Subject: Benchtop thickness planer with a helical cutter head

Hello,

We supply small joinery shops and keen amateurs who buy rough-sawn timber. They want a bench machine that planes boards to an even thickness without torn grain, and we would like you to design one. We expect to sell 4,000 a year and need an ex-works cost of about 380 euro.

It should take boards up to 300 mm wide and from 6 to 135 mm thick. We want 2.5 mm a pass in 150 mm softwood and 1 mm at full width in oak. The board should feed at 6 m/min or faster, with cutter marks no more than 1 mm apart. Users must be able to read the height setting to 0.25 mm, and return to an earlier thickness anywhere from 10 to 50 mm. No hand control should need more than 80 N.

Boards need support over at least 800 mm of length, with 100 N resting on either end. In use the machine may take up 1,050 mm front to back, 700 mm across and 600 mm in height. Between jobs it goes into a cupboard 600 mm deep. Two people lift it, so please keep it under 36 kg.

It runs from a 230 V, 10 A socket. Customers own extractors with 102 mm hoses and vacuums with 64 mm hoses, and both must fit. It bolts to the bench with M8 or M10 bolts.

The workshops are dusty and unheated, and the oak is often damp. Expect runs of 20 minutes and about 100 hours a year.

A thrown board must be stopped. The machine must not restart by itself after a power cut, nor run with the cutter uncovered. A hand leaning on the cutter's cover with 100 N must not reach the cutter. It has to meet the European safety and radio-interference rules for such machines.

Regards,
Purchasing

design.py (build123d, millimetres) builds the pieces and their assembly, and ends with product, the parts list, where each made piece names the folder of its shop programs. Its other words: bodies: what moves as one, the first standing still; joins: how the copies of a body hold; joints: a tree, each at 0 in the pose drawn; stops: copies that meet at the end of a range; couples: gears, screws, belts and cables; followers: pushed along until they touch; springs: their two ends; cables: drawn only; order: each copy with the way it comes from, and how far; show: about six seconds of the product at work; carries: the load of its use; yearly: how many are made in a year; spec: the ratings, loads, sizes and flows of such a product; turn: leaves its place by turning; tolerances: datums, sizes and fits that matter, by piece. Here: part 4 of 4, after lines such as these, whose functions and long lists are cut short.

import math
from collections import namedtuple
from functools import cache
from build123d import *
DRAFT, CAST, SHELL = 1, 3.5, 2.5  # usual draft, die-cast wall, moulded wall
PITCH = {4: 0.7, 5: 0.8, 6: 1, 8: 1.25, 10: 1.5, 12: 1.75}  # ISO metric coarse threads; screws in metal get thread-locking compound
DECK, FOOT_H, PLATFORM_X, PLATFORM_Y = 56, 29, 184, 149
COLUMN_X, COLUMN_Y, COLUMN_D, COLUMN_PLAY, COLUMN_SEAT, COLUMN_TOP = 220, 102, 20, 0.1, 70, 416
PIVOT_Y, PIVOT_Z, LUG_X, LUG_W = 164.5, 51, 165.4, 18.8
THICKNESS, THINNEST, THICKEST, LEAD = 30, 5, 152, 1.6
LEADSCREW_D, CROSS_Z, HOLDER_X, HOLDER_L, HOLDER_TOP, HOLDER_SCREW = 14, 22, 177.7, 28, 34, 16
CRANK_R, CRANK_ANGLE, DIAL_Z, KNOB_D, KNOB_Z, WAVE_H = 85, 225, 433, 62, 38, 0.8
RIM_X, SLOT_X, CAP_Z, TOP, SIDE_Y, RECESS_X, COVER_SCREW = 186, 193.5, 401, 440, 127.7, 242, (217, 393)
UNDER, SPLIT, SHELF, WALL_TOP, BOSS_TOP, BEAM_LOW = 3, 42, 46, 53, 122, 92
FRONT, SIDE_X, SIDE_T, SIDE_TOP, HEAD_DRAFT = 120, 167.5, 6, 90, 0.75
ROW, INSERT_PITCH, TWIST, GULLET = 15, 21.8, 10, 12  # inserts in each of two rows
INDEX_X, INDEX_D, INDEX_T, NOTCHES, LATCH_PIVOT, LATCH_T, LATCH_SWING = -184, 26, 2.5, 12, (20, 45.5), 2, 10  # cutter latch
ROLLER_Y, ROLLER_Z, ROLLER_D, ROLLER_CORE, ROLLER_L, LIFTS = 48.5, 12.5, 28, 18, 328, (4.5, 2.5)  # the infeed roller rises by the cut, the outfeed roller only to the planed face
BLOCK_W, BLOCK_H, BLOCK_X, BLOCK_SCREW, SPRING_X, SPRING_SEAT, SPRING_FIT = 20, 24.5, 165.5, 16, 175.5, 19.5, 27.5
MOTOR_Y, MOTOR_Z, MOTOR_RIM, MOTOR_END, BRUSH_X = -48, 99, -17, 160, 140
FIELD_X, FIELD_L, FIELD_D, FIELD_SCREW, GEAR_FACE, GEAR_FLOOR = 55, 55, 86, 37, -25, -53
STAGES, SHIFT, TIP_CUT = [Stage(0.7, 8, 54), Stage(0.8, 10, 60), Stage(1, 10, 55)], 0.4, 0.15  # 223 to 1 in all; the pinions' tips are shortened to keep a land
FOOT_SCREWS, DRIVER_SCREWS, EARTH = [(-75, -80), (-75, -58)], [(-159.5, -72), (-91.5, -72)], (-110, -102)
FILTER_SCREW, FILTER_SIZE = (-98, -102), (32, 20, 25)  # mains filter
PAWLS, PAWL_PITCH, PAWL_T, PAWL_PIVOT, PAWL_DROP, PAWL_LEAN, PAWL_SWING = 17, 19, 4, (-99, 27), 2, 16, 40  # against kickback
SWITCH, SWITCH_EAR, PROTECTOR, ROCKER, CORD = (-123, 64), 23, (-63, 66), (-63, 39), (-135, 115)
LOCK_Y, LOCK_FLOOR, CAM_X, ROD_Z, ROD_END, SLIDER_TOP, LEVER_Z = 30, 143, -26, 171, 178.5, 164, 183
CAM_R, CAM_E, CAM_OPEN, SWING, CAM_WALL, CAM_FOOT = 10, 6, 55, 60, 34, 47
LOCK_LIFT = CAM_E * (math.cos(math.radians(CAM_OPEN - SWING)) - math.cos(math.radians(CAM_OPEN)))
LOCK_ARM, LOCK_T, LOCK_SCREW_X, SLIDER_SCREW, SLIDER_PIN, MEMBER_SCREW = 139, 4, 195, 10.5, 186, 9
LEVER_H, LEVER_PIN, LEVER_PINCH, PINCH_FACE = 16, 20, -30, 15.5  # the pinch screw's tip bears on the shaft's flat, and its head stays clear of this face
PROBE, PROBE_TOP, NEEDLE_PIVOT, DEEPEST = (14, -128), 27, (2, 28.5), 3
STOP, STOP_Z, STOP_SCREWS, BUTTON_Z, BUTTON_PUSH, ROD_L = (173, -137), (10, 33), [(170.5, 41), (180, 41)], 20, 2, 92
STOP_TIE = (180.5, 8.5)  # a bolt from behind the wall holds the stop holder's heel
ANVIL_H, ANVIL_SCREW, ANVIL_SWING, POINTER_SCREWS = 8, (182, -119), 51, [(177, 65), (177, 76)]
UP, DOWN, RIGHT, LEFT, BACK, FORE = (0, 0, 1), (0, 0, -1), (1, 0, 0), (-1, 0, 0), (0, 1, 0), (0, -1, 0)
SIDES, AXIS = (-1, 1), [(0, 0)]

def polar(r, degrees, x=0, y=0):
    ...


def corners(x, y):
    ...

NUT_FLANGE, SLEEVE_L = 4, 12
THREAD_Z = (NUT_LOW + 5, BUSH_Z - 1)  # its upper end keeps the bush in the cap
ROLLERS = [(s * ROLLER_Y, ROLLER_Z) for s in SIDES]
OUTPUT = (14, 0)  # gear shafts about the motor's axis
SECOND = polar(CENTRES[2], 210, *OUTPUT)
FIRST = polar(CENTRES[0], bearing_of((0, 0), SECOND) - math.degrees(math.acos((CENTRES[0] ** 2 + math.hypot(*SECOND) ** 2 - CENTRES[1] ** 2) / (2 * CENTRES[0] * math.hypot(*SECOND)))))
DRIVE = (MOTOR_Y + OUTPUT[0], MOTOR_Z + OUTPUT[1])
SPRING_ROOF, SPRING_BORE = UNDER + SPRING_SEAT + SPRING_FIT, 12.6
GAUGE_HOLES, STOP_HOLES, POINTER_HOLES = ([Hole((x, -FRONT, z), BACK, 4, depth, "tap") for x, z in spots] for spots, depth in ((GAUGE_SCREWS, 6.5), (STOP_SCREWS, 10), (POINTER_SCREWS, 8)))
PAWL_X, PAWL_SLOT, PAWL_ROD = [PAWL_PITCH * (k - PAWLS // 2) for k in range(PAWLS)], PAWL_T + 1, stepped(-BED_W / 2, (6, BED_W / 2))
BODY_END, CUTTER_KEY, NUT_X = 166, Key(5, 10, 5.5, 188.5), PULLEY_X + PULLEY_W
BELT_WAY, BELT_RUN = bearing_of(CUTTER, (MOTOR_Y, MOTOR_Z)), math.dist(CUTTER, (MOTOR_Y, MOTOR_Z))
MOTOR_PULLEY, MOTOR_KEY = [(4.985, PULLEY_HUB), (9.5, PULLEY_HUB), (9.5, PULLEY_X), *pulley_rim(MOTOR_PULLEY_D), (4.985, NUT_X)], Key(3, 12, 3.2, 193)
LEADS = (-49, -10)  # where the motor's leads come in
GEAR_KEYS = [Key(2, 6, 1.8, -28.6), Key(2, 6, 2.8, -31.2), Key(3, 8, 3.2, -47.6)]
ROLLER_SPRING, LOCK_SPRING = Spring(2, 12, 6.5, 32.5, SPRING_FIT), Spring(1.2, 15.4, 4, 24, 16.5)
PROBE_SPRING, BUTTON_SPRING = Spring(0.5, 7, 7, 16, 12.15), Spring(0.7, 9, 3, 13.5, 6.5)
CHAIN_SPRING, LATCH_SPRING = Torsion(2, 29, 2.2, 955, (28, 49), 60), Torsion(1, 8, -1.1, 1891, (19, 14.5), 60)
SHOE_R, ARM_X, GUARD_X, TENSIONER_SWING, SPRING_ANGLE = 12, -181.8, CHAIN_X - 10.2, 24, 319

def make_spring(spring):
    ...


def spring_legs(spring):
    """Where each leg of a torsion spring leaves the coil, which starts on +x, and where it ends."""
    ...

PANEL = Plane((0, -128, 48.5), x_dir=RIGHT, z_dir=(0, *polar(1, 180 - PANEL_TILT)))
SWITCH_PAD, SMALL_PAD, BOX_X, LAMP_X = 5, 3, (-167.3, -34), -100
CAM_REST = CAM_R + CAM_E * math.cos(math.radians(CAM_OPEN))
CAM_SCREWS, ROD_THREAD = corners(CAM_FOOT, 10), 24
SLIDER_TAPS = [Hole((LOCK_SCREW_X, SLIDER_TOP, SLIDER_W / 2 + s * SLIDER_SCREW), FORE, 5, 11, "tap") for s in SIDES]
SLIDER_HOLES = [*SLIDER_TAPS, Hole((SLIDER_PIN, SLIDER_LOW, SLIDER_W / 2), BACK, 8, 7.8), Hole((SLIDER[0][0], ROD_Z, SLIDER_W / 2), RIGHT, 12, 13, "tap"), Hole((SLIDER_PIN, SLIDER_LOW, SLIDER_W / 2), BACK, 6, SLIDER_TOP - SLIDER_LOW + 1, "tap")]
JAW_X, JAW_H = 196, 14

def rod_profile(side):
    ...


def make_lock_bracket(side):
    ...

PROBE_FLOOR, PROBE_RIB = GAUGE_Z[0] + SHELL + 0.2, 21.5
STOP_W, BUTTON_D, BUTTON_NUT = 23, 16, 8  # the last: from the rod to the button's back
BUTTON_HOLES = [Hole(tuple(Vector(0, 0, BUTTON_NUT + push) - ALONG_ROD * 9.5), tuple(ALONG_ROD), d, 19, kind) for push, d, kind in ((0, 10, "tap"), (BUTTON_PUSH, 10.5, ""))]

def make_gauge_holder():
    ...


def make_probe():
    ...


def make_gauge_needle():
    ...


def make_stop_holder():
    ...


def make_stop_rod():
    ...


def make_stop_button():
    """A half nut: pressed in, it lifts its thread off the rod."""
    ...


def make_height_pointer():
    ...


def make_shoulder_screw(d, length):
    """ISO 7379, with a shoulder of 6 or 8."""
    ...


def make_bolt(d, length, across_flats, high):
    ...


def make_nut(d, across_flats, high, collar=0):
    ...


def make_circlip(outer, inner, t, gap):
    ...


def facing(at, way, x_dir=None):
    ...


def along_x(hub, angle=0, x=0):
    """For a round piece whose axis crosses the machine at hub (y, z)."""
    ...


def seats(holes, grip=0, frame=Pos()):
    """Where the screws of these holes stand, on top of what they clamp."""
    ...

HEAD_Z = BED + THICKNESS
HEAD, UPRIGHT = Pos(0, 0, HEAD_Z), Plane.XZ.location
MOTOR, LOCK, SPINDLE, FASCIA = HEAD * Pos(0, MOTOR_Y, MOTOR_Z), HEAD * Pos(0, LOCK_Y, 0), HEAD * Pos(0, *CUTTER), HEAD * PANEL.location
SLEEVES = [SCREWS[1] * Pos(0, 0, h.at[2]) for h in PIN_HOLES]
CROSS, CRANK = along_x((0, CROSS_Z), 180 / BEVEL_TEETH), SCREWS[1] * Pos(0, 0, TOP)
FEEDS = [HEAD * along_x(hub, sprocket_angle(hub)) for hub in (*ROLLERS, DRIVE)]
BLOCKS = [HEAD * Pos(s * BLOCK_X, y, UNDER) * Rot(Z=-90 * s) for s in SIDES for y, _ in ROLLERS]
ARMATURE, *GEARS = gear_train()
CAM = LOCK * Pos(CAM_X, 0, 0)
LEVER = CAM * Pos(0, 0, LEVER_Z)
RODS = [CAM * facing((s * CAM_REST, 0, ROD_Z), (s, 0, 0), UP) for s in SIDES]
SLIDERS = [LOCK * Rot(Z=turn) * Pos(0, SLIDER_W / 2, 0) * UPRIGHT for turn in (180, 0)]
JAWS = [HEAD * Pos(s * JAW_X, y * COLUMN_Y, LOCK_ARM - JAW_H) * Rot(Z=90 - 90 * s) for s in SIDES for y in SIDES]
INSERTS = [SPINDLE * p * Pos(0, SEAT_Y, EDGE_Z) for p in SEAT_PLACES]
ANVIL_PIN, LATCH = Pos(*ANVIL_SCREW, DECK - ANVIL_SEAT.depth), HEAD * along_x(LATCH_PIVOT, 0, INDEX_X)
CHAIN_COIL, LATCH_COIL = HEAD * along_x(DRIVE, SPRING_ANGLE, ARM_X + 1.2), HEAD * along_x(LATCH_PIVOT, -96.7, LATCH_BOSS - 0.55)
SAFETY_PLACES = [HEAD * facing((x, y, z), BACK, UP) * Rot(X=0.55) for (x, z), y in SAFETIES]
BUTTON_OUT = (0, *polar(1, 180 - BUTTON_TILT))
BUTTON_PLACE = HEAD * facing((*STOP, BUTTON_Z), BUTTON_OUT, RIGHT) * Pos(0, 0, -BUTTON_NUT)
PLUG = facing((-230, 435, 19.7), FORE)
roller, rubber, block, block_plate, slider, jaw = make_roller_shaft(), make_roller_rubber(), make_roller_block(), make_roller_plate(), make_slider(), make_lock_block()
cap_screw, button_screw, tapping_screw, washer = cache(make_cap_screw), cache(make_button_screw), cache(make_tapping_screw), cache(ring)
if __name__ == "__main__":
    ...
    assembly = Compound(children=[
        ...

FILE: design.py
        *[p * Pos(0, 0, CAM_WALL - CAM_REST - LOCK_SPRING.fitted) * make_spring(LOCK_SPRING) for p in RODS],  # Lock spring
        *[p * facing(SLIDER_HOLES[3].at, LEFT) * make_nut(12, 18, 6) for p in SLIDERS],  # Rod nut
        *[p * slider for p in SLIDERS],  # Slider
        *[q * make_shoulder_screw(8, 10) for p in SLIDERS for q in seats(SLIDER_HOLES[2:3], -7.8, p)],  # Slider screw
        HEAD * make_lock_bracket(-1),  # Left lock bracket-1
        HEAD * make_lock_bracket(1),  # Right lock bracket-1
        *[q * washer(15, 5.3, 1) for p in SLIDERS for q in seats(SLIDER_TAPS, LOCK_T, p)],  # Lock bracket washer
        *[q * cap_screw(5, 12) for p in SLIDERS for q in seats(SLIDER_TAPS, LOCK_T + 1, p)],  # Lock bracket screw
        *[p * jaw for p in JAWS],  # Lock block
        *[p * Pos(0, 0, JAW_H + LOCK_T) * button_screw(5, 12) for p in JAWS],  # Lock block screw
        HEAD * make_gauge_holder(),  # Gauge holder-1
        *[p * cap_screw(4, 10) for p in seats(GAUGE_HOLES, 5, HEAD)],  # Gauge screw
        HEAD * Pos(*PROBE, 0) * make_probe(),  # Probe-1
        HEAD * Pos(*PROBE, PROBE_FLOOR) * Rot(Z=-90) * make_circlip(9, 4, 0.7, 3.3),  # Probe clip-1
        HEAD * Pos(*PROBE, PROBE_FLOOR + 0.7) * make_spring(PROBE_SPRING),  # Probe spring-1
        HEAD * Pos(NEEDLE_PIVOT[0], -135.2, NEEDLE_PIVOT[1]) * UPRIGHT * make_gauge_needle(),  # Gauge needle-1
        HEAD * along_x((0, 0), 0, STOP[0] - STOP_W / 2) * make_stop_holder(),  # Stop holder-1
        *[p * cap_screw(4, 12) for p in seats(STOP_HOLES, 4, HEAD)],  # Stop holder screw
        HEAD * facing((STOP_TIE[0], 5.6 - FRONT, STOP_TIE[1]), BACK) * make_bolt(4, 12, 7, 2.8),  # Stop holder bolt-1
        HEAD * Pos(*STOP, STOP_Z[0]) * make_stop_rod(),  # Stop rod-1
        BUTTON_PLACE * make_stop_button(),  # Stop button-1
        BUTTON_PLACE * Pos(0, 0, -BUTTON_SPRING.fitted) * make_spring(BUTTON_SPRING),  # Button spring-1
        HEAD * make_height_pointer(),  # Height pointer-1
        *[p * cap_screw(4, 8) for p in seats(POINTER_HOLES, 1, HEAD)],  # Pointer screw
    ])

# ---------------------------------------------------------------- the product
def c(name, *numbers):
    """Names of copies: those with these numbers, or the first."""
    return [f"{name}-{k}" for k in numbers or [1]]


def each(name, count):
    return c(name, *range(1, count + 1))


def one(*names):
    return [f"{name}-1" for name in names]


def put(copies, way, travel=40):
    return {"put": copies, "from": list(way), "travel": travel}


def group(name, steps, way, travel):
    return [{"group": name, "steps": steps}, put(["@" + name], way, travel)]


def bearing(name, k=1):
    return c(name + " outer ring", k) + c(name + " inner ring", k)


def point(frame, *at):
    return [round(v, 3) for v in (frame * Pos(*at)).position]


def hinge(name, on, at, axis, **more):
    return {"name": name, "type": "hinge", "on": on, "moves": name, "at": at, "axis": list(axis), **more}


def slide(name, on, at, axis, low, high, **more):
    return {**hinge(name, on, at, axis, range=[low, high], **more), "type": "slide"}


def wire(colour, *spots, d=2.4):
    """A lead through points of the head."""
    at = [Vector(p) for p in spots]
    return {"d": d, "finish": colour + " plastic", "through": [["head", point(HEAD, *b), list((c - a).normalized())] for a, b, c in zip(at[:1] + at, at, at[1:] + at[-1:])]}


def thread(male, d, pitch, start, end):
    return {"male": male, "d": d, "pitch": pitch, "from": list(start), "to": list(end)}


def tapped(holes):
    return [thread(False, h.d, PITCH[h.d], h.at, Vector(h.at) + Vector(h.along) * h.depth) for h in holes if h.kind == "tap"]


DIE_CAST, SHEET, FREE_CUT, PROFILE, SPRING = "aluminium A380", "steel DC01", "free-cutting steel 11SMnPb30", "aluminium 6063-T6", "spring steel"
MADE = {
    (DIE_CAST, "dark grey paint"): ["Base"], (DIE_CAST, "aluminium"): ["Carriage", "Gear plate", "Gearbox"], (DIE_CAST, "black paint"): ["Crank", "Lock lever"],
    ("structural steel S355", "zinc steel"): ["Left lock bracket", "Right lock bracket"], ("steel C45", "zinc steel"): ["Short lock rod", "Long lock rod"],
    ("stainless steel 304", "stainless steel"): ["Bed plate", "Table", "Height pointer"], (SHEET, "dark grey paint"): ["Top cover"],
    (SHEET, "zinc steel"): ["Bed clamp", "Table bracket", "Roller plate", "Crossmember", "Cam bracket"],
    ("mild steel S235", "zinc steel"): ["Stop block", "Bearing plate", "Index disc", "Cutter latch"], ("steel C45", "chrome"): ["Column"],
    ("steel C45", "blackened steel"): ["Cutter shaft", "Sprocket", "Bevel gear", "Cam shaft", "Limit sleeve", "Kickback pawl"], ("steel C45", "steel"): ["Output shaft", "Roller shaft", "Pawl rod"],
    ("case-hardening steel 16MnCr5", "steel"): ["First gear", "Second gear", "Output gear", "First pinion shaft", "Second pinion shaft"],
    (FREE_CUT, "blackened steel"): ["Left leadscrew", "Right leadscrew", "Cross shaft"], (FREE_CUT, "zinc steel"): ["Probe", "Stop rod", "Stop button"],
    ("phosphor bronze", "bronze"): ["Leadscrew nut"], ("aluminium 6061-T6", "aluminium"): ["Cutter pulley", "Motor pulley"], ("aluminium 5052-H32", "aluminium"): ["Height scale"],
    (PROFILE, "aluminium"): ["Shaft holder", "Roller block", "Slider", "Lock block", "Stop holder", "Comb bar"],
    (SPRING, "spring steel"): ["Roller spring", "Strong roller spring", "Lock spring", "Probe spring", "Button spring", "Tensioner spring", "Latch spring"], ("rubber NBR", "black rubber"): ["Roller rubber"],
    ("ABS", "#2f6f9f plastic"): ["Left side cover", "Right side cover"], ("PA6-GF30", "dark grey plastic"): ["Left cap", "Right cap", "Chain tensioner"], ("ABS", "red plastic"): ["Gauge needle"],
    ("ABS", "dark grey plastic"): ["Knob", "Dial", "Gauge holder", "Belt cover", "Chain guard", "Chip guide", "Dust hood", "Hose reducer"],
    ("PA6-GF30 V0", "dark grey plastic"): ["Motor housing", "Fan baffle", "Electrical box", "Switch panel"]}
STANDARD = {
    "ISO4762 M4x8": ["Driver screw", "Filter screw", "Earth screw", "Pointer screw"], "ISO4762 M4x10": ["Gauge screw"], "ISO4762 M4x12": ["Nut screw", "Stop holder screw"],
    "ISO4762 M5x12": ["Holder screw", "Crank screw", "Crossmember screw", "Lever pinch screw", "Lock bracket screw"], "ISO4762 M5x16": ["Chip screw"], "ISO4762 M5x20": ["Lever stop screw"],
    "ISO4762 M6x16": ["Column screw", "Gearbox foot screw"], "ISO4762 M6x30": ["Pivot screw"], "ISO7380 M4x10": ["Cam bracket screw", "Side cover screw", "Top cover screw"], "ISO7380 M4x16": ["Panel screw"],
    "ISO7380 M5x10": ["Bevel screw", "Roller plate screw", "Index screw"], "ISO7380 M5x12": ["Bed screw", "Comb screw", "Lock block screw", "Table screw"], "ISO7380 M5x16": ["Bearing plate screw"],
    "ISO4017 M4x12": ["Stop holder bolt"], "ISO4017 M5x6": ["Anvil bolt"], "ISO4017 M6x20": ["Rest bolt"], "ISO4032 M6": ["Rest nut"], "ISO4035 M12": ["Rod nut"], "INSERT M4x8": ["Cap insert"], "INSERT M4x6": ["Panel insert"],
    "ISO10511 M4": ["Top cover nut", "Cam bracket nut"], "ISO7040 M5": ["Table nut"], "ISO7040 M6": ["Pivot nut"], "ISO7040 M8": ["Lever nut"],
    "ISO7089 M5": ["Chip washer"], "ISO7089 M6": ["Pivot washer"], "ISO7089 M8": ["Lever washer"], "DIN137 M6": ["Stop block wave washer"], "DIN137 M4": ["Earth spring washer"], "ISO2338 4x20": ["Dowel"],
    "DIN6799 4": ["Probe clip"], "DIN6799 8": ["Cross shaft circlip", "Sprocket circlip", "Rod circlip"],
    "TAPPING 4.2x13": ["Switch screw"], "TAPPING 4.2x22": ["Mount screw"], "TAPPING 4.2x25": ["Gearbox screw"], "TAPPING 4.2x70": ["Field screw"]}
BEARINGS = [("6303 2RS, 17 x 47 x 14", 115, "Right"), ("6002 2RS, 15 x 32 x 9", 30, "Left"), ("6000 2RZ, 10 x 26 x 8", 19, "Nose", "Pinion"), ("6900 2RS, 10 x 22 x 6", 10, "Leadscrew")]
MOTOR_SET, MAIN_SWITCH, LIGHT_SWITCH = "universal motor set 230 V 1800 W, 19000 rpm", "no-volt-release switch 230 V 16 A, 2-pole", "snap-in rocker switch 250 V 10 A for a cut-out of 19.2 x 13"
SHOULDER_THREAD = [thread(True, 6, 1, (0, 0, -2.6), (0, 0, -11))]
UNITS = [  # pieces, bought as, material, finish, grams, threads
    (["Column washer"], "thick washer DIN 6340 for M6, 17 x 3, hardened", "steel", "zinc steel", 4.6, []),
    (["Bevel washer", "Lock bracket washer", "Index washer"], "large washer ISO7093 M5, 15 x 1", "steel", "zinc steel", 1.2, []),
    (["Bed spring washer", "Crank spring washer", "Chip spring washer", "Crossmember spring washer"], "spring lock washer M5, DIN 127 B, 5.1 x 9.2 x 1.2", SPRING, "zinc steel", 0.36, []),
    (["Column spring washer"], "spring lock washer M6, DIN 127 B, 6.1 x 11.8 x 1.6", SPRING, "zinc steel", 0.86, []),
    (["Dial wave washer"], "wave spring washer 10 x 16 x 0.2, for 10 mm shaft, 1.5 high when free, 20 N at 0.8", SPRING, "steel", 0.19, []),
    (["Pivot disc spring"], "disc spring DIN 2093 A, 12.5 x 6.2 x 0.7, 660 N", SPRING, "blackened steel", 0.51, []),
    (["Sleeve pin"], "slotted spring pin ISO 8752 4 x 18, heavy duty, 11.24 kN", SPRING, "blackened steel", 1.05, []),
    (["Tolerance ring"], "corrugated tolerance ring 26 x 27.5 x 8", SPRING, "steel", 1.3, []),
    (["Right bearing circlip"], "bore circlip DIN 472 47 x 1.75, groove 49.5 x 1.85", SPRING, "blackened steel", 6.5, []),
    (["Left bearing circlip"], "bore circlip DIN 472 32 x 1.2, groove 33.7 x 1.3", SPRING, "blackened steel", 2.2, []),
    *[([f"{name} bearing {side} ring" for name in names], "ball bearing " + size, "steel", "steel", share * grams, []) for size, grams, *names in BEARINGS for side, share in (("outer", 0.75), ("inner", 0.25))],
    (["Cap bush", "Roller bush"], "sintered bronze bush 12 x 16 x 12", "sintered bronze", "bronze", 7, []),
    (["Output bush"], "sintered bronze bush 12 x 16 x 16", "sintered bronze", "bronze", 9.5, []),
    (["Pinion bush"], "sintered bronze bush 6 x 10 x 6", "sintered bronze", "bronze", 2, []),
    (["Knob screw"], "shoulder screw 8 x 25, M6, ISO 7379, 12.9", "steel", "blackened steel", 17, SHOULDER_THREAD),
    (["Slider screw"], "shoulder screw 8 x 10, M6, ISO 7379, 12.9", "steel", "blackened steel", 11, SHOULDER_THREAD),
    (["Stop block screw", "Latch screw"], "shoulder screw 6 x 10, M5, ISO 7379, 12.9", "steel", "blackened steel", 6, [thread(True, 5, 0.8, (0, 0, -2), (0, 0, -9.5))]),
    (["Insert"], "carbide planer insert 15 x 15 x 2.5, 30 degrees, four edges", "tungsten carbide", "steel", 6, []),
    (["Insert screw"], "countersunk insert screw M5 x 10", "steel", "blackened steel", 1.7, [thread(True, 5, 0.8, (0, 0, -2.5), (0, 0, -10))]),
    *[([name], f"round-ended key {w} x {w} x {length} to DIN 6885", "steel C45", "steel", round(0.007 * w * w * length, 2), []) for name, (w, length, *_) in zip(("Key", "Motor key", "First key", "Second key", "Output key"), [CUTTER_KEY, MOTOR_KEY, *GEAR_KEYS])],
    (["Pulley nut"], "thin nut M16 x 1.5, left-hand", "steel", "zinc steel", 18, [thread(False, 16, 1.5, (0, 0, 0), (0, 0, 8))]),
    (["Belt"], "elastic ribbed belt 5 PJ 275, stretched to 285", "rubber", "black rubber", 12, []),
    (["Chain"], "roller chain 06B-1, simplex, 42 pitches, with a connecting link", "steel", "grey steel", 165, []),
    (["Motor field"], "field of a " + MOTOR_SET, "steel", "grey steel", 1600, []), (["Motor armature"], "armature with fan of a " + MOTOR_SET, "steel", "grey steel", 1600, []),
    (["Brush holder"], "carbon brush with holder and screw cap, 14 mm, knurled shank", "bakelite", "black plastic", 12, []),
    (["Main switch"], MAIN_SWITCH, "PA6", "black plastic", 70, []), (["Main switch button"], MAIN_SWITCH, "PA6", "red plastic", 5, []),
    (["Overload protector"], "thermal overload circuit breaker 250 V 10 A, push to reset", "bakelite", "black plastic", 15, [thread(True, 11, 1, (0, 0, 0), (0, 0, 9))]),
    (["Safety switch"], "momentary plunger switch 250 V 16 A, normally open, M11 bush", "bakelite", "black plastic", 15, [thread(True, 11, 1, (0, 0, 0), (0, 0, 9))]),
    (["Protector nut", "Safety switch nut"], "round panel nut M11 x 1", "brass", "nickel", 3, [thread(False, 11, 1, (0, 0, 0), (0, 0, 3))]),
    (["Light switch", "Light switch rocker"], LIGHT_SWITCH, "PA6", "black plastic", 2, []),
    (["LED lamp"], "LED strip 12 V 1 W, self-adhesive, 50 mm", "silicone", "white plastic", 1, []),
    (["LED driver"], "constant voltage LED driver 230 V to 12 V, 6 W, 78 x 30 x 20", "PC", "white plastic", 60, []),
    (["Mains filter"], "suppression capacitor 275 V, X2 1 uF and 2 x Y2 10 nF, with discharge resistor, ear and three leads", "PBT-GF30 V0", "grey plastic", 22, []),
    (["Earth terminal"], "tinned ring terminal M4", "brass", "tin", 0.25, []),
    (["Grommet"], "sleeve grommet, hole 6.5, bore 5", "rubber", "black rubber", 0.25, []),
    (["Cord grip"], "strain relief bushing, hole 14, round cord 8", "PA6", "black plastic", 2, []),
    (["Plug"], "moulded mains plug with earth, 250 V 16 A, on a cord of 3 x 1.5 mm2", "PVC", "black plastic", 60, [])]
PIECES = {**{name: {"folder": name.lower().replace(" ", "_"), "material": material, "finish": finish} for (material, finish), names in MADE.items() for name in names},
          **{name: {"bought": bought} for bought, names in STANDARD.items() for name in names},
          **{name: dict(bought=bought, material=material, finish=finish, grams=grams, threads=threads) for names, bought, material, finish, grams, threads in UNITS for name in names}}
for name in ("Dial wave washer", "Right bearing circlip", "Left bearing circlip"):
    PIECES[name]["flexible"] = True
LEAD_THREAD = [thread(True, LEADSCREW_D, LEAD, (0, 0, THREAD_Z[0]), (0, 0, THREAD_Z[1]))]
for name, threads in {"Left leadscrew": LEAD_THREAD, "Right leadscrew": LEAD_THREAD, "Leadscrew nut": [thread(False, LEADSCREW_D, LEAD, (0, 0, -NUT_FLANGE), (0, 0, BOSS_TOP - BEAM_LOW))],
                      "Slider": tapped(SLIDER_HOLES), "Stop button": tapped(BUTTON_HOLES), "Stop rod": [thread(True, 10, 1.5, (0, 0, 0), (0, 0, ROD_L - 3))],
                      **{name: [thread(True, 12, PITCH[12], (0, 0, rod_profile(s)[-1][1] - ROD_THREAD), (0, 0, rod_profile(s)[-1][1]))] for s, name in ((-1, "Short lock rod"), (1, "Long lock rod"))}}.items():
    PIECES[name]["threads"] = threads

LOWEST, HIGHEST, ROD_DROP = THINNEST - THICKNESS, THICKEST - THICKNESS, ROD_L + STOP_Z[0] - STOP_Z[1]
RAISED = {"crank": -HIGHEST / LEAD * 360}
LOCK_SIDES = [("left lock", "Short lock rod", "Left lock bracket", LEFT), ("right lock", "Long lock rod", "Right lock bracket", RIGHT)]
BODIES = {
    "frame": ["Base-1"],
    "infeed table": c("Table") + c("Table bracket", 1, 2) + each("Table screw", 4) + each("Table nut", 4),
    "outfeed table": c("Table", 2) + c("Table bracket", 3, 4) + c("Table screw", 5, 6, 7, 8) + c("Table nut", 5, 6, 7, 8),
    "crank": one("Right leadscrew", "Crank", "Crank spring washer", "Crank screw", "Knob screw", "Dial wave washer") + each("Limit sleeve", 2) + each("Sleeve pin", 2)
    + [f"{n}-2" for n in ("Bevel gear", "Bevel washer", "Bevel screw", "Leadscrew bearing inner ring")],
    "dial": c("Dial"), "knob": c("Knob"), "stop block": one("Stop block", "Anvil bolt"), "tensioner": c("Chain tensioner"), "latch": c("Cutter latch"),
    **{f"pawl {k}": c("Kickback pawl", k) for k in range(1, PAWLS + 1)},
    "cross shaft": one("Cross shaft", "Cross shaft circlip") + [f"{n}-{k}" for n in ("Bevel gear", "Bevel washer", "Bevel screw") for k in (3, 4)],
    "left screw": one("Left leadscrew", "Bevel gear", "Bevel washer", "Bevel screw", "Leadscrew bearing inner ring"),
    "head": one("Carriage", "Pawl rod", "Comb bar", "Fan baffle", "Tensioner spring", "Latch spring", "Latch screw", "Strong roller spring",
                "Right bearing outer ring", "Left bearing outer ring", "Right bearing circlip", "Left bearing circlip", "Belt", "Belt cover", "Chain", "Motor housing", "Motor field", "Grommet",
                "Chain guard", "Tolerance ring", "Earth spring washer", "Stop holder bolt", "Nose bearing outer ring", "Pinion bearing outer ring", "Gear plate", "Gearbox", "Chip guide", "Dust hood", "Hose reducer", "Electrical box", "Switch panel", "Main switch", "Overload protector",
                "Protector nut", "Light switch", "LED lamp", "LED driver", "Mains filter", "Filter screw", "Earth terminal", "Earth screw", "Cord grip", "Crossmember", "Cam bracket", "Gauge holder", "Probe spring", "Stop holder", "Button spring", "Height pointer")
    + [copy for name, count in {"Leadscrew nut": 2, "Nut screw": 4, "Comb screw": 4, "Field screw": 2, "Brush holder": 2, "Pinion bush": 4, "Output bush": 2, "Gearbox screw": 3, "Gearbox foot screw": 2, "Mount screw": 4,
                                "Roller spring": 3, "Roller plate": 4, "Roller plate screw": 8, "Chip screw": 4, "Panel screw": 2, "Switch screw": 2, "Driver screw": 2, "Crossmember screw": 4, "Cam bracket screw": 4,
                                "Chip washer": 4, "Chip spring washer": 4, "Crossmember spring washer": 4, "Cam bracket nut": 4, "Safety switch": 2, "Safety switch nut": 2, "Dowel": 2, "Panel insert": 2, "Lock spring": 2, "Gauge screw": 3, "Stop holder screw": 2, "Pointer screw": 2}.items() for copy in each(name, count)],
    "motor": one("Motor armature", "Motor pulley", "Motor key", "Nose bearing inner ring", "Pinion bearing inner ring"),
    "cutter": one("Cutter shaft", "Right bearing inner ring", "Left bearing inner ring", "Key", "Cutter pulley", "Pulley nut", "Index disc", "Index washer", "Index screw") + each("Insert", 2 * ROW) + each("Insert screw", 2 * ROW),
    "first shaft": one("First gear", "First pinion shaft", "First key"), "second shaft": one("Second gear", "Second pinion shaft", "Second key"),
    "output shaft": one("Output gear", "Output shaft", "Output key") + c("Sprocket", 3) + c("Sprocket circlip", 3),
    **{end + " blocks": c("Roller block", k, k + 2) + c("Roller bush", k, k + 2) for k, end in ((1, "infeed"), (2, "outfeed"))},
    **{end + " roller": [f"{n}-{k}" for n in ("Roller shaft", "Roller rubber", "Sprocket", "Sprocket circlip")] for k, end in ((1, "infeed"), (2, "outfeed"))},
    "lever": one("Cam shaft", "Lock lever", "Lever washer", "Lever nut", "Lever stop screw", "Lever pinch screw"),
    **{body: one(rod, arm) + [f"{n}-{k}" for n in ("Rod circlip", "Rod nut", "Slider", "Slider screw")] + [f"{n}-{j}" for n in ("Lock bracket washer", "Lock bracket screw", "Lock block", "Lock block screw") for j in (2 * k - 1, 2 * k)]
       for k, (body, rod, arm, _) in enumerate(LOCK_SIDES, 1)},
    "probe": one("Probe", "Probe clip"), "needle": c("Gauge needle"), "stop button": c("Stop button"), "stop rod": c("Stop rod"),
    "main switch": c("Main switch button"), "light switch": c("Light switch rocker")}


def gear_steps(k, name, shaft, way, travel):
    return group(shaft.lower(), [put(c(shaft), UP), put(c(name + " key"), Plane(GEARS[k]).x_dir, 10), put(c(name + " gear"), RIGHT, 30)], way, travel)


OUTWARD, PANEL_OUT = (LEFT, RIGHT), tuple(PANEL.z_dir)
CUTTER_STEPS = [put(c("Cutter shaft"), UP), *[put(c(name, k), Plane(p).z_dir, 15) for k, p in enumerate(INSERTS, 1) for name in ("Insert", "Insert screw")], put(bearing("Right bearing"), RIGHT, 50), put(bearing("Left bearing"), LEFT), put(c("Key"), UP)]
PAWL_STEPS = [put(c("Comb bar"), UP), put(each("Kickback pawl", PAWLS), BACK), put(c("Pawl rod"), RIGHT, 340)]

MOTOR_STEPS = [
    put(c("Motor housing"), UP), put(c("Tolerance ring"), LEFT, 200), put(bearing("Nose bearing"), LEFT, 200), put(c("Motor field"), LEFT, 230), put(each("Field screw", 2), LEFT, 150),
    put(c("Fan baffle"), LEFT, 90), put(c("Motor armature"), LEFT, 230), put(c("Motor key"), Plane(ARMATURE).x_dir, 10), put(c("Motor pulley"), RIGHT),  # pressed on while an anvil still reaches the pinion's end
    *group("gear plate", [put(c("Gear plate"), UP), put(bearing("Pinion bearing"), RIGHT), put(c("Pinion bush", 1, 2) + each("Dowel", 2), LEFT)], LEFT, 30),
    *gear_steps(0, "First", "First pinion shaft", LEFT, 30), *gear_steps(1, "Second", "Second pinion shaft", LEFT, 50),
    *group("gearbox", [put(c("Gearbox"), UP), put(c("Pinion bush", 3, 4) + c("Output bush"), RIGHT), put(c("Output bush", 2), LEFT),
                       *gear_steps(2, "Output", "Output shaft", RIGHT, 180), put(c("Tensioner spring"), LEFT), put(c("Chain tensioner"), LEFT),
                       put(c("Sprocket", 3), LEFT), put(c("Sprocket circlip", 3), Plane(FEEDS[2]).x_dir, 20)], LEFT, 45),
    put(each("Gearbox screw", 3) + c("Grommet"), LEFT), put(c("Brush holder"), FORE, 50), put(c("Brush holder", 2), BACK, 50)]


def roller_steps(k):
    blocks = [step for j, way in zip((k, k + 2), OUTWARD) for step in group(f"roller block {j}", [put(c("Roller block", j), UP), put(c("Roller bush", j), -Vector(way))], way, 45)]
    return group(f"roller {k}", [put(c("Roller shaft", k), UP), {"put": c("Roller rubber", k), "in_place": "poured"}, *blocks, put(c("Sprocket", k), LEFT), put(c("Sprocket circlip", k), Plane(FEEDS[k - 1]).x_dir, 20)], DOWN, 45)


def arm_steps(k, arm):
    pair = (2 * k - 1, 2 * k)
    return [*group(arm, [put(c(arm), UP), put(c("Lock block", *pair), DOWN), put(c("Lock block screw", *pair), UP)], UP, 50), put(c("Lock bracket washer", *pair), UP), put(c("Lock bracket screw", *pair), UP)]


def sleeve_steps(k):
    return [put(c("Limit sleeve", k), UP, 320), put(c("Sleeve pin", k), -Plane(SLEEVES[0]).x_dir, 25)]


def table_steps(k, way):
    screws = [put(c(name, 4 * k + 2 * j + 1, 4 * k + 2 * j + 2), OUTWARD[(j + k + inner) % 2]) for j in (0, 1) for inner, name in enumerate(("Table screw", "Table nut"))]
    washers = [put(c(name, k + 2 * j + 1), OUTWARD[j]) for name in ("Pivot washer", "Pivot disc spring") for j in (0, 1)]
    return group(f"table {k + 1}", [put(c("Table", k + 1), UP), put(c("Table bracket", 2 * k + 1, 2 * k + 2), DOWN), *screws, *washers], way, 60)


CAM_STEPS = [put(c("Cam bracket"), UP), put(each("Lock spring", 2), BACK), put(c("Short lock rod"), LEFT), put(c("Long lock rod"), RIGHT), put(each("Rod circlip", 2), DOWN), put(c("Cam shaft"), DOWN, 80)]
MEMBER_STEPS = [put(c("Crossmember"), UP), *group("cam", CAM_STEPS, UP, 30), put(each("Cam bracket screw", 4), UP), put(each("Cam bracket nut", 4), DOWN),
                *[put(c(name, k), way, 70) for k, way in enumerate(OUTWARD, 1) for name in ("Rod nut", "Slider")], put(each("Slider screw", 2), DOWN)]
LOCK_STEPS = [*group("lock", MEMBER_STEPS, UP, 40), put(each("Crossmember spring washer", 4), UP), put(each("Crossmember screw", 4), UP), *arm_steps(1, "Left lock bracket"), *arm_steps(2, "Right lock bracket"),
              *[put(c(name), UP) for name in ("Lock lever", "Lever washer", "Lever nut", "Lever stop screw")], put(c("Lever pinch screw"), (*polar(1, LEVER_PINCH), 0))]
PANEL_STEPS = [put(c("Switch panel"), UP), put(one("Main switch", "Main switch button"), -PANEL.z_dir), put(c("Overload protector"), -PANEL.z_dir), put(each("Switch screw", 2) + c("Protector nut"), PANEL_OUT),
               put(one("Light switch", "Light switch rocker"), PANEL_OUT), put(c("LED lamp"), DOWN)]
PANEL_IN = {"put": ["@panel"], "turn": {"at": point(HEAD, 0, -FRONT, SHELF), "axis": list(RIGHT), "angle": 15}, "path": [[0, 0, 12], [0, -50, 0]]}  # hooks first, then swung shut
HEAD_STEPS = [
    put(c("Carriage"), UP), put(each("Leadscrew nut", 2), DOWN, 110), put(each("Nut screw", 4), DOWN, 110),
    *group("cutter", CUTTER_STEPS, RIGHT, 430), *[put(c(name), RIGHT, 60) for name in ("Right bearing circlip", "Cutter pulley", "Pulley nut")],
    *[put(c(name), LEFT) for name in ("Left bearing circlip", "Index disc", "Index washer", "Index screw", "Latch spring", "Cutter latch", "Latch screw")],
    put(each("Roller spring", 3) + c("Strong roller spring"), DOWN, 50), *roller_steps(1), *roller_steps(2), put(each("Roller plate", 4), DOWN), put(each("Roller plate screw", 8), DOWN),
    *group("pawls", PAWL_STEPS, DOWN, 45), put(each("Comb screw", 4), FORE),
    *group("motor", MOTOR_STEPS, UP, 120), put(each("Gearbox foot screw", 2), UP), put(c("Mount screw", 4), RIGHT), {"put": c("Belt"), "in_place": "wound"},
    put(c("Belt cover"), (0, *polar(1, BELT_WAY + 4)), 130), put(c("Mount screw", 3), RIGHT),
    put(one("LED driver", "Mains filter", "Earth terminal"), UP, 25), put(c("Earth spring washer"), UP), put(each("Driver screw", 2) + one("Filter screw", "Earth screw"), UP),
    *group("box", [put(c("Electrical box"), UP), put(each("Safety switch", 2), FORE, 20), put(each("Safety switch nut", 2), BACK)], UP, 120), put(c("Mount screw", 2), LEFT), put(c("Cord grip"), BACK),
    {"put": c("Chain"), "in_place": "opened"}, put(c("Chain guard"), UP, 140), put(c("Mount screw"), LEFT),
    put(each("Panel insert", 2), PANEL_OUT), {"group": "panel", "steps": PANEL_STEPS}, PANEL_IN, put(each("Panel screw", 2), PANEL_OUT),
    put(c("Chip guide"), BACK, 130), *group("hood", [put(c("Dust hood"), UP), put(c("Hose reducer"), RIGHT, 60)], BACK, 40), *[put(each(name, 4), UP) for name in ("Chip washer", "Chip spring washer", "Chip screw")], *LOCK_STEPS,
    *group("gauge", [put(c("Gauge holder"), UP), put(c("Gauge needle"), BACK), put(c("Probe spring"), BACK), put(c("Probe"), DOWN), put(c("Probe clip"), BACK)], FORE, 20), put(each("Gauge screw", 3), FORE),
    put(c("Stop holder"), FORE), put(each("Stop holder screw", 2), FORE), put(c("Stop holder bolt"), BACK, 20)]
TOP_STEPS = [put(c("Top cover"), UP), put(c("Left cap"), LEFT), put(c("Right cap"), RIGHT), put(c("Top cover screw", 1, 2), RIGHT), put(c("Top cover screw", 3, 4), LEFT),
             put(c("Top cover nut", 1, 2), LEFT, 10), put(c("Top cover nut", 3, 4), RIGHT, 10), put(c("Cap insert", 1, 3), FORE), put(c("Cap insert", 2, 4), BACK), put(each("Cap bush", 2), DOWN)]
CROSS_STEPS = [put(c("Cross shaft"), UP), put(c("Cross shaft circlip"), -Plane(CROSS).x_dir, 20), *[put(c(name, k), way, 80) for j, way in enumerate(OUTWARD) for name, k in (("Shaft holder", j + 1), ("Bevel gear", j + 3), ("Bevel washer", j + 3), ("Bevel screw", j + 3))]]
ORDER = [
    put(c("Base"), UP), put(bearing("Leadscrew bearing", 1), UP), put(bearing("Leadscrew bearing", 2), UP), put(each("Bearing plate", 2), UP), put(each("Bearing plate screw", 4), UP),
    put(one("Left leadscrew", "Right leadscrew"), UP), *[put(c(name, 1, 2), DOWN, 60) for name in ("Bevel gear", "Bevel washer", "Bevel screw")],
    *group("cross shaft", CROSS_STEPS, DOWN, 50), put(each("Holder screw", 4), DOWN), put(each("Column", 4), UP), put(each("Column washer", 4), DOWN, 60), put(each("Column spring washer", 4), DOWN, 60), put(each("Column screw", 4), DOWN, 70),
    put(c("Bed plate"), UP), put(each("Bed clamp", 2), UP), put(each("Bed spring washer", 4), UP), put(each("Bed screw", 4), UP), put(c("Stop block"), UP), put(c("Stop block wave washer"), UP), put(one("Anvil bolt", "Stop block screw"), UP),
    put(each("Rest nut", 4), UP), put(each("Rest bolt", 4), UP),
    *sleeve_steps(1), *group("head", HEAD_STEPS, UP, 380), *sleeve_steps(2),
    *group("top", TOP_STEPS, UP, 70), put(c("Column washer", 5, 6, 7, 8), UP), put(c("Column screw", 5, 6, 7, 8), UP),
    put(c("Left side cover"), LEFT, 80), put(c("Right side cover"), RIGHT, 80), put(c("Height scale"), FORE), put(c("Side cover screw", 1, 3), FORE), put(c("Side cover screw", 2, 4), BACK),
    put(c("Height pointer"), FORE, 8), put(each("Pointer screw", 2), FORE), put(c("Button spring"), BUTTON_OUT), put(c("Stop button"), BUTTON_OUT), put(c("Stop rod"), UP),
    *[put(c(name), UP) for name in ("Dial", "Dial wave washer", "Crank", "Crank spring washer", "Crank screw", "Knob", "Knob screw")],
    *table_steps(0, FORE), *table_steps(1, BACK),
    *[put(c(name, 2 * j + 1, 2 * j + 2), way) for j in (0, 1) for name, way in (("Pivot screw", OUTWARD[1 - j]), ("Pivot nut", OUTWARD[j]))], put(c("Plug"), UP)]

INTO_PANEL = tuple(-PANEL.z_dir)
N_OUT, N_IN, L_OUT, L_IN = (point(PANEL.location, SWITCH[0] + x, SWITCH[1] + y, SWITCH_PAD - SHELL - 33) for x, y in corners(8, 14))
TRIP_OUT, TRIP_IN = (point(PANEL.location, PROTECTOR[0], PROTECTOR[1] + s * 9, SMALL_PAD - SHELL - 21) for s in SIDES)
LIGHT_OUT, LIGHT_IN = (point(PANEL.location, ROCKER[0] + x, ROCKER[1], SMALL_PAD - 20) for x in (0, 7))
(SAFE_IN, SAFE_OUT), (HOOD_IN, HOOD_OUT) = ([point(HEAD.inverse() * p, 0, s * 9, -21) for s in SIDES] for p in SAFETY_PLACES)  # in series
FILTER_EARTH, FILTER_N, FILTER_L = ((FILTER_SCREW[0] + x, FILTER_SCREW[1], SHELF + FILTER_SIZE[2]) for x in (10, 16, 22))
CORD_END, LEAD_Y, LEAD_Z = (CORD[0], -3.7, CORD[1]), MOTOR_Y + LEADS[0], MOTOR_Z + LEADS[1]
CORD_RUN = [["head", point(HEAD, *CORD_END), list(BACK)], ["head", point(HEAD, CORD[0], 235, CORD[1]), list(BACK)], ["frame", [-230, 330, 30], [0, 1, -0.4]], ["frame", point(PLUG, 0, 0, 70), list(BACK)]]
WIRES = [
    wire("brown", CORD_END, (-140, -17, 113), (-150, -18.5, 104), (-153, -18.5, 95), HOOD_IN), wire("brown", HOOD_OUT, (-131, -18.5, 91), (-113, -18.5, 90), SAFE_IN), wire("brown", SAFE_OUT, (-90, -18.5, 92), (-88, -19, 110), (-85, -34, 122), (-76, -78, 120), TRIP_IN),
    wire("brown", TRIP_OUT, (-80, -84, 103), (-108, -70, 113), L_IN),
    wire("blue", CORD_END, (-134, -30, 122), (-131, -66, 117), N_IN), wire("green", CORD_END, (-142, -30, 122), (-148, -72, 100), (-125, -100, 58), (EARTH[0] - 4.5, EARTH[1], SHELF + 1.2)),
    wire("brown", FILTER_L, (-79, -102, 80), (-88, -82, 86), (-109, -67, 106), L_IN, d=1.6), wire("blue", FILTER_N, (-85, -102, 80), (-96, -80, 84), (-120, -62, 108), N_IN, d=1.6),
    wire("green", FILTER_EARTH, (-93, -104, 76), (-104, -109, 64), (EARTH[0], EARTH[1] - 4.5, SHELF + 1.2), d=1.6),
    *[wire(colour, start, (start[0] + 8, -76, z), (-75, LEAD_Y, z), (GEAR_FACE, LEAD_Y, z), (20, LEAD_Y, z), (FIELD_X - 21, LEAD_Y + 2, z), (FIELD_X - 9, MOTOR_Y - 36, z)) for colour, start, z in (("brown", L_OUT, LEAD_Z + 1.3), ("blue", N_OUT, LEAD_Z - 1.3))],
    *[wire("black", (FIELD_X + FIELD_L + 15, MOTOR_Y + s * 28, MOTOR_Z), (BRUSH_X - 3.5, MOTOR_Y + s * 28, MOTOR_Z)) for s in SIDES],
    wire("brown", TRIP_OUT, (-62, -95, 94), (-57, -99, 85), LIGHT_IN, d=1.6), wire("brown", LIGHT_OUT, (-75, -96, 80), (-100, -78, 74), (-102, -78, SHELF + 20), d=1.6),
    wire("blue", N_IN, (-124, -66, 105), (-104, -66, 78), (-102, -66, SHELF + 20), d=1.6),
    *[wire(colour, (x - 18, -87, 56), (x - 10, -100, 52), (x, -117, 48.6), (x + 1, -122, 47.7), (LAMP_X - 25, y, 47), d=1.2) for colour, x, y in (("red", -130, -125), ("black", -128.5, -123))]]

product = {
    "name": "Benchtop helical head thickness planer", "yearly": 4000, "pieces": PIECES, "bodies": BODIES, "order": ORDER,
    "joins": [*[[a, b, "press"] for a, b in [
        ("Leadscrew bearing outer ring-1", "Base-1"), ("Leadscrew bearing outer ring-2", "Base-1"), ("Right bearing outer ring-1", "Carriage-1"), ("Motor pulley-1", "Motor armature-1"),
        ("Right bearing inner ring-1", "Cutter shaft-1"), ("Left bearing inner ring-1", "Cutter shaft-1"), ("Pinion bearing outer ring-1", "Gear plate-1"),
        ("Tolerance ring-1", "Motor housing-1"), ("Nose bearing outer ring-1", "Tolerance ring-1"), *[(pin, "Right leadscrew-1") for pin in each("Sleeve pin", 2)],
        ("Nose bearing inner ring-1", "Motor armature-1"), ("Pinion bearing inner ring-1", "Motor armature-1"), ("Cap bush-1", "Left cap-1"), ("Cap bush-2", "Right cap-1"),
        ("First gear-1", "First pinion shaft-1"), ("Second gear-1", "Second pinion shaft-1"), ("Output gear-1", "Output shaft-1"),
        *[(bush, "Gear plate-1") for bush in c("Pinion bush", 1, 2) + each("Dowel", 2)], *[(bush, "Gearbox-1") for bush in c("Pinion bush", 3, 4) + each("Output bush", 2)],
        *zip(each("Roller bush", 4), each("Roller block", 4)), *[(holder, "Motor housing-1") for holder in each("Brush holder", 2)], ("Grommet-1", "Gearbox-1")]],
        *[[a, b, "press"] for a, b in zip(each("Cap insert", 4) + each("Panel insert", 2), [cap for cap in one("Left cap", "Right cap", "Electrical box") for _ in SIDES])],  # knurled, and melted in
        *[[a, b, "overmould"] for a, b in zip(each("Roller rubber", 2), each("Roller shaft", 2))],
        ["Height scale-1", "Right side cover-1", "glue"], ["Hose reducer-1", "Dust hood-1", "press"], ["LED lamp-1", "Switch panel-1", "glue"], ["Light switch-1", "Switch panel-1", "snap"], ["Cord grip-1", "Electrical box-1", "snap"],
        *[[cover, "Base-1", "snap"] for cover in one("Left side cover", "Right side cover")]],
    "joints": [
        hinge("crank", "frame", [COLUMN_X, 0, TOP], UP, range=[RAISED["crank"], -LOWEST / LEAD * 360]),
        hinge("dial", "crank", [COLUMN_X, 0, DIAL_Z], UP, holds_by=["Dial wave washer-1", "Dial-1"]), hinge("knob", "crank", point(CRANK, CRANK_R, 0, KNOB_Z), UP),
        hinge("cross shaft", "frame", [0, 0, CROSS_Z], RIGHT), hinge("left screw", "frame", [-COLUMN_X, 0, DECK], UP),
        slide("head", "frame", [COLUMN_X, COLUMN_Y, HEAD_Z + SPLIT], UP, LOWEST, HIGHEST),
        hinge("infeed table", "frame", [0, -PIVOT_Y, PIVOT_Z], LEFT, range=[0, 92], after=RAISED, holds_by=["Pivot washer-1", "Table bracket-1"]),  # friction keeps a table folded; in use it lies on its bolts
        hinge("outfeed table", "frame", [0, PIVOT_Y, PIVOT_Z], RIGHT, range=[0, 65], after=RAISED, holds_by=["Pivot washer-4", "Table bracket-3"]),  # it goes upright once the hood is off
        hinge("stop block", "frame", [*ANVIL_SCREW, DECK], UP, range=[0, ANVIL_SWING], holds_by=one("Stop block wave washer", "Stop block")),
        *[hinge(f"pawl {k}", "head", point(HEAD, x, *PAWL_PIVOT), RIGHT, range=[0, PAWL_SWING], holds_by="load") for k, x in enumerate(PAWL_X, 1)],
        hinge("tensioner", "head", point(HEAD, ARM_X, *DRIVE), RIGHT, range=[0, TENSIONER_SWING]), hinge("latch", "head", point(LATCH, 0, 0, 0), LEFT, range=[0, LATCH_SWING]),
        hinge("motor", "head", point(MOTOR, 0, 0, 0), LEFT), hinge("cutter", "head", point(SPINDLE, 0, 0, 0), LEFT),
        *[hinge(name, "head", point(MOTOR, GEAR_FLOOR, *hub), LEFT) for name, hub in (("first shaft", FIRST), ("second shaft", SECOND), ("output shaft", OUTPUT))],
        *[joint for end, hub, lift in zip(("infeed", "outfeed"), ROLLERS, LIFTS) for joint in (slide(end + " blocks", "head", point(HEAD, 0, *hub), UP, 0, lift), hinge(end + " roller", end + " blocks", point(HEAD, 0, *hub), LEFT))],
        hinge("lever", "head", point(LEVER, 0, 0, 0), UP, range=[0, SWING], holds_by=["Cam shaft-1", "Long lock rod-1"]),
        *[slide(body, "head", point(CAM, 0, 0, ROD_Z), way, 0, LOCK_LIFT + 0.03) for body, _, _, way in LOCK_SIDES],
        slide("probe", "head", point(HEAD, *PROBE, 15), UP, 0, DEEPEST), hinge("needle", "head", point(HEAD, NEEDLE_PIVOT[0], -130, NEEDLE_PIVOT[1]), FORE, range=[0, 15]),
        slide("stop button", "head", point(HEAD, *STOP, BUTTON_Z), -Vector(BUTTON_OUT), 0, BUTTON_PUSH),
        hinge("stop rod", "head", point(HEAD, *STOP, BUTTON_Z), DOWN, type="turn-slide", range={"slide": [0, ROD_DROP], "turn": [0, ROD_DROP / PITCH[10] * 360]}, after=RAISED, comes_out=True),
        slide("main switch", "head", point(FASCIA, *SWITCH, 10), INTO_PANEL, 0, 3), hinge("light switch", "head", point(FASCIA, *ROCKER, SMALL_PAD + 1), PANEL.y_dir, range=[0, 20])],
    "stops": [{"joint": "head", "at": LOWEST, "between": ["Leadscrew nut-2", "Limit sleeve-1"]}, {"joint": "head", "at": HIGHEST, "between": ["Leadscrew nut-2", "Limit sleeve-2"]},
              *[{"joint": "lever", "at": at, "between": ["Lever stop screw-1", "Cam bracket-1"]} for at in (0, SWING)],
              {"joint": "infeed table", "at": 0, "between": ["Table bracket-1", "Rest bolt-1"]}, {"joint": "outfeed table", "at": 0, "between": ["Table bracket-3", "Rest bolt-4"]},
              {"joint": "stop block", "at": 0, "between": one("Stop block", "Base")}, *[{"joint": f"pawl {k}", "at": 0, "between": c("Kickback pawl", k) + c("Comb bar")} for k in range(1, PAWLS + 1)]],

    "couples": [
        {"follows": "head", "drive": "crank", "ratio": -LEAD / 360, "between": ["Leadscrew nut-2", "Right leadscrew-1"]},
        {"follows": "head", "drive": "left screw", "ratio": -LEAD / 360, "between": ["Leadscrew nut-1", "Left leadscrew-1"]},
        {"follows": "stop rod.slide", "drive": "stop rod.turn", "ratio": PITCH[10] / 360, "between": one("Stop button", "Stop rod")},  # with the button pressed the rod slides freely
        {"follows": "cross shaft", "drive": "crank", "ratio": -1, "between": ["Bevel gear-4", "Bevel gear-2"]},
        {"follows": "left screw", "drive": "cross shaft", "ratio": -1, "between": ["Bevel gear-1", "Bevel gear-3"]},
        {"follows": "cutter", "drive": "motor", "between": ["Cutter pulley-1", "Motor pulley-1"], "belt": "Belt-1"},
        *[{"follows": follows, "drive": drive, "ratio": -stage.pinion / stage.wheel, "between": one(wheel, pinion)} for stage, (follows, drive, wheel, pinion) in zip(STAGES, [
            ("first shaft", "motor", "First gear", "Motor armature"), ("second shaft", "first shaft", "Second gear", "First pinion shaft"), ("output shaft", "second shaft", "Output gear", "Second pinion shaft")])],
        *[{"follows": end + " roller", "drive": "output shaft", "between": c("Sprocket", k, 3), "belt": "Chain-1"} for k, end in ((1, "infeed"), (2, "outfeed"))]],

    "followers": [*[{"joint": body, "between": one(rod, "Cam shaft"), "toward": -1} for body, rod, _, _ in LOCK_SIDES], {"joint": "needle", "between": one("Gauge needle", "Probe"), "toward": -1},
                  {"joint": "tensioner", "between": one("Chain tensioner", "Chain"), "toward": 1}, {"joint": "latch", "between": one("Cutter latch", "Chip guide"), "toward": 1}],
    "springs": [*[{"copy": copy, "from": [("outfeed", "infeed")[k % 2] + " blocks", point(p, 0, SPRING_X - BLOCK_X, SPRING_SEAT)], "to": ["head", point(p, 0, SPRING_X - BLOCK_X, SPRING_ROOF - UNDER)]}
                  for k, (p, copy) in enumerate(zip(BLOCKS, one("Roller spring", "Strong roller spring") + c("Roller spring", 2, 3)), 1)],
                *[{"copy": copy, **{end: [body, point(place, *tip)] for end, body, (_, tip) in zip(("from", "to"), bodies, spring_legs(spring))}}
                  for copy, spring, place, bodies in (("Tensioner spring-1", CHAIN_SPRING, CHAIN_COIL, ("tensioner", "head")), ("Latch spring-1", LATCH_SPRING, LATCH_COIL, ("head", "latch")))],
                *[{"copy": f"Lock spring-{k}", "from": [side[0], point(p, 0, 0, CAM_WALL - CAM_REST - LOCK_SPRING.fitted)], "to": ["head", point(p, 0, 0, CAM_WALL - CAM_REST)]} for k, (side, p) in enumerate(zip(LOCK_SIDES, RODS), 1)],
                {"copy": "Probe spring-1", "from": ["probe", point(HEAD, *PROBE, PROBE_FLOOR + 0.7)], "to": ["head", point(HEAD, *PROBE, PROBE_FLOOR + 0.7 + PROBE_SPRING.fitted)]},
                {"copy": "Button spring-1", "from": ["head", point(BUTTON_PLACE, 0, 0, -BUTTON_SPRING.fitted)], "to": ["stop button", point(BUTTON_PLACE, 0, 0, 0)]}],
    "cables": [{"d": 8, "finish": "black rubber", "through": CORD_RUN}, *WIRES],
    "show": [{"move": {"crank": -10 * 360}, "seconds": 2}, {"move": {"lever": SWING}, "seconds": 1}, {"light": True, "seconds": 0.5}, {"move": {"motor": 7200}, "seconds": 3, "steady": True}],
    "tolerances": {"together": [["Gearbox", "Gear plate"]]},
    "carries": [{"on": [table], "newtons": 100} for table in each("Table", 2)],
    "spec": {"volts": 230, "watts": 1800, "size": [None, 920, 520], "loads": [
        {"joint": "output shaft", "newton_metres": 12},
        {"joint": "lever", "newtons": 100}, {"joint": "crank", "newtons": 100}]}}
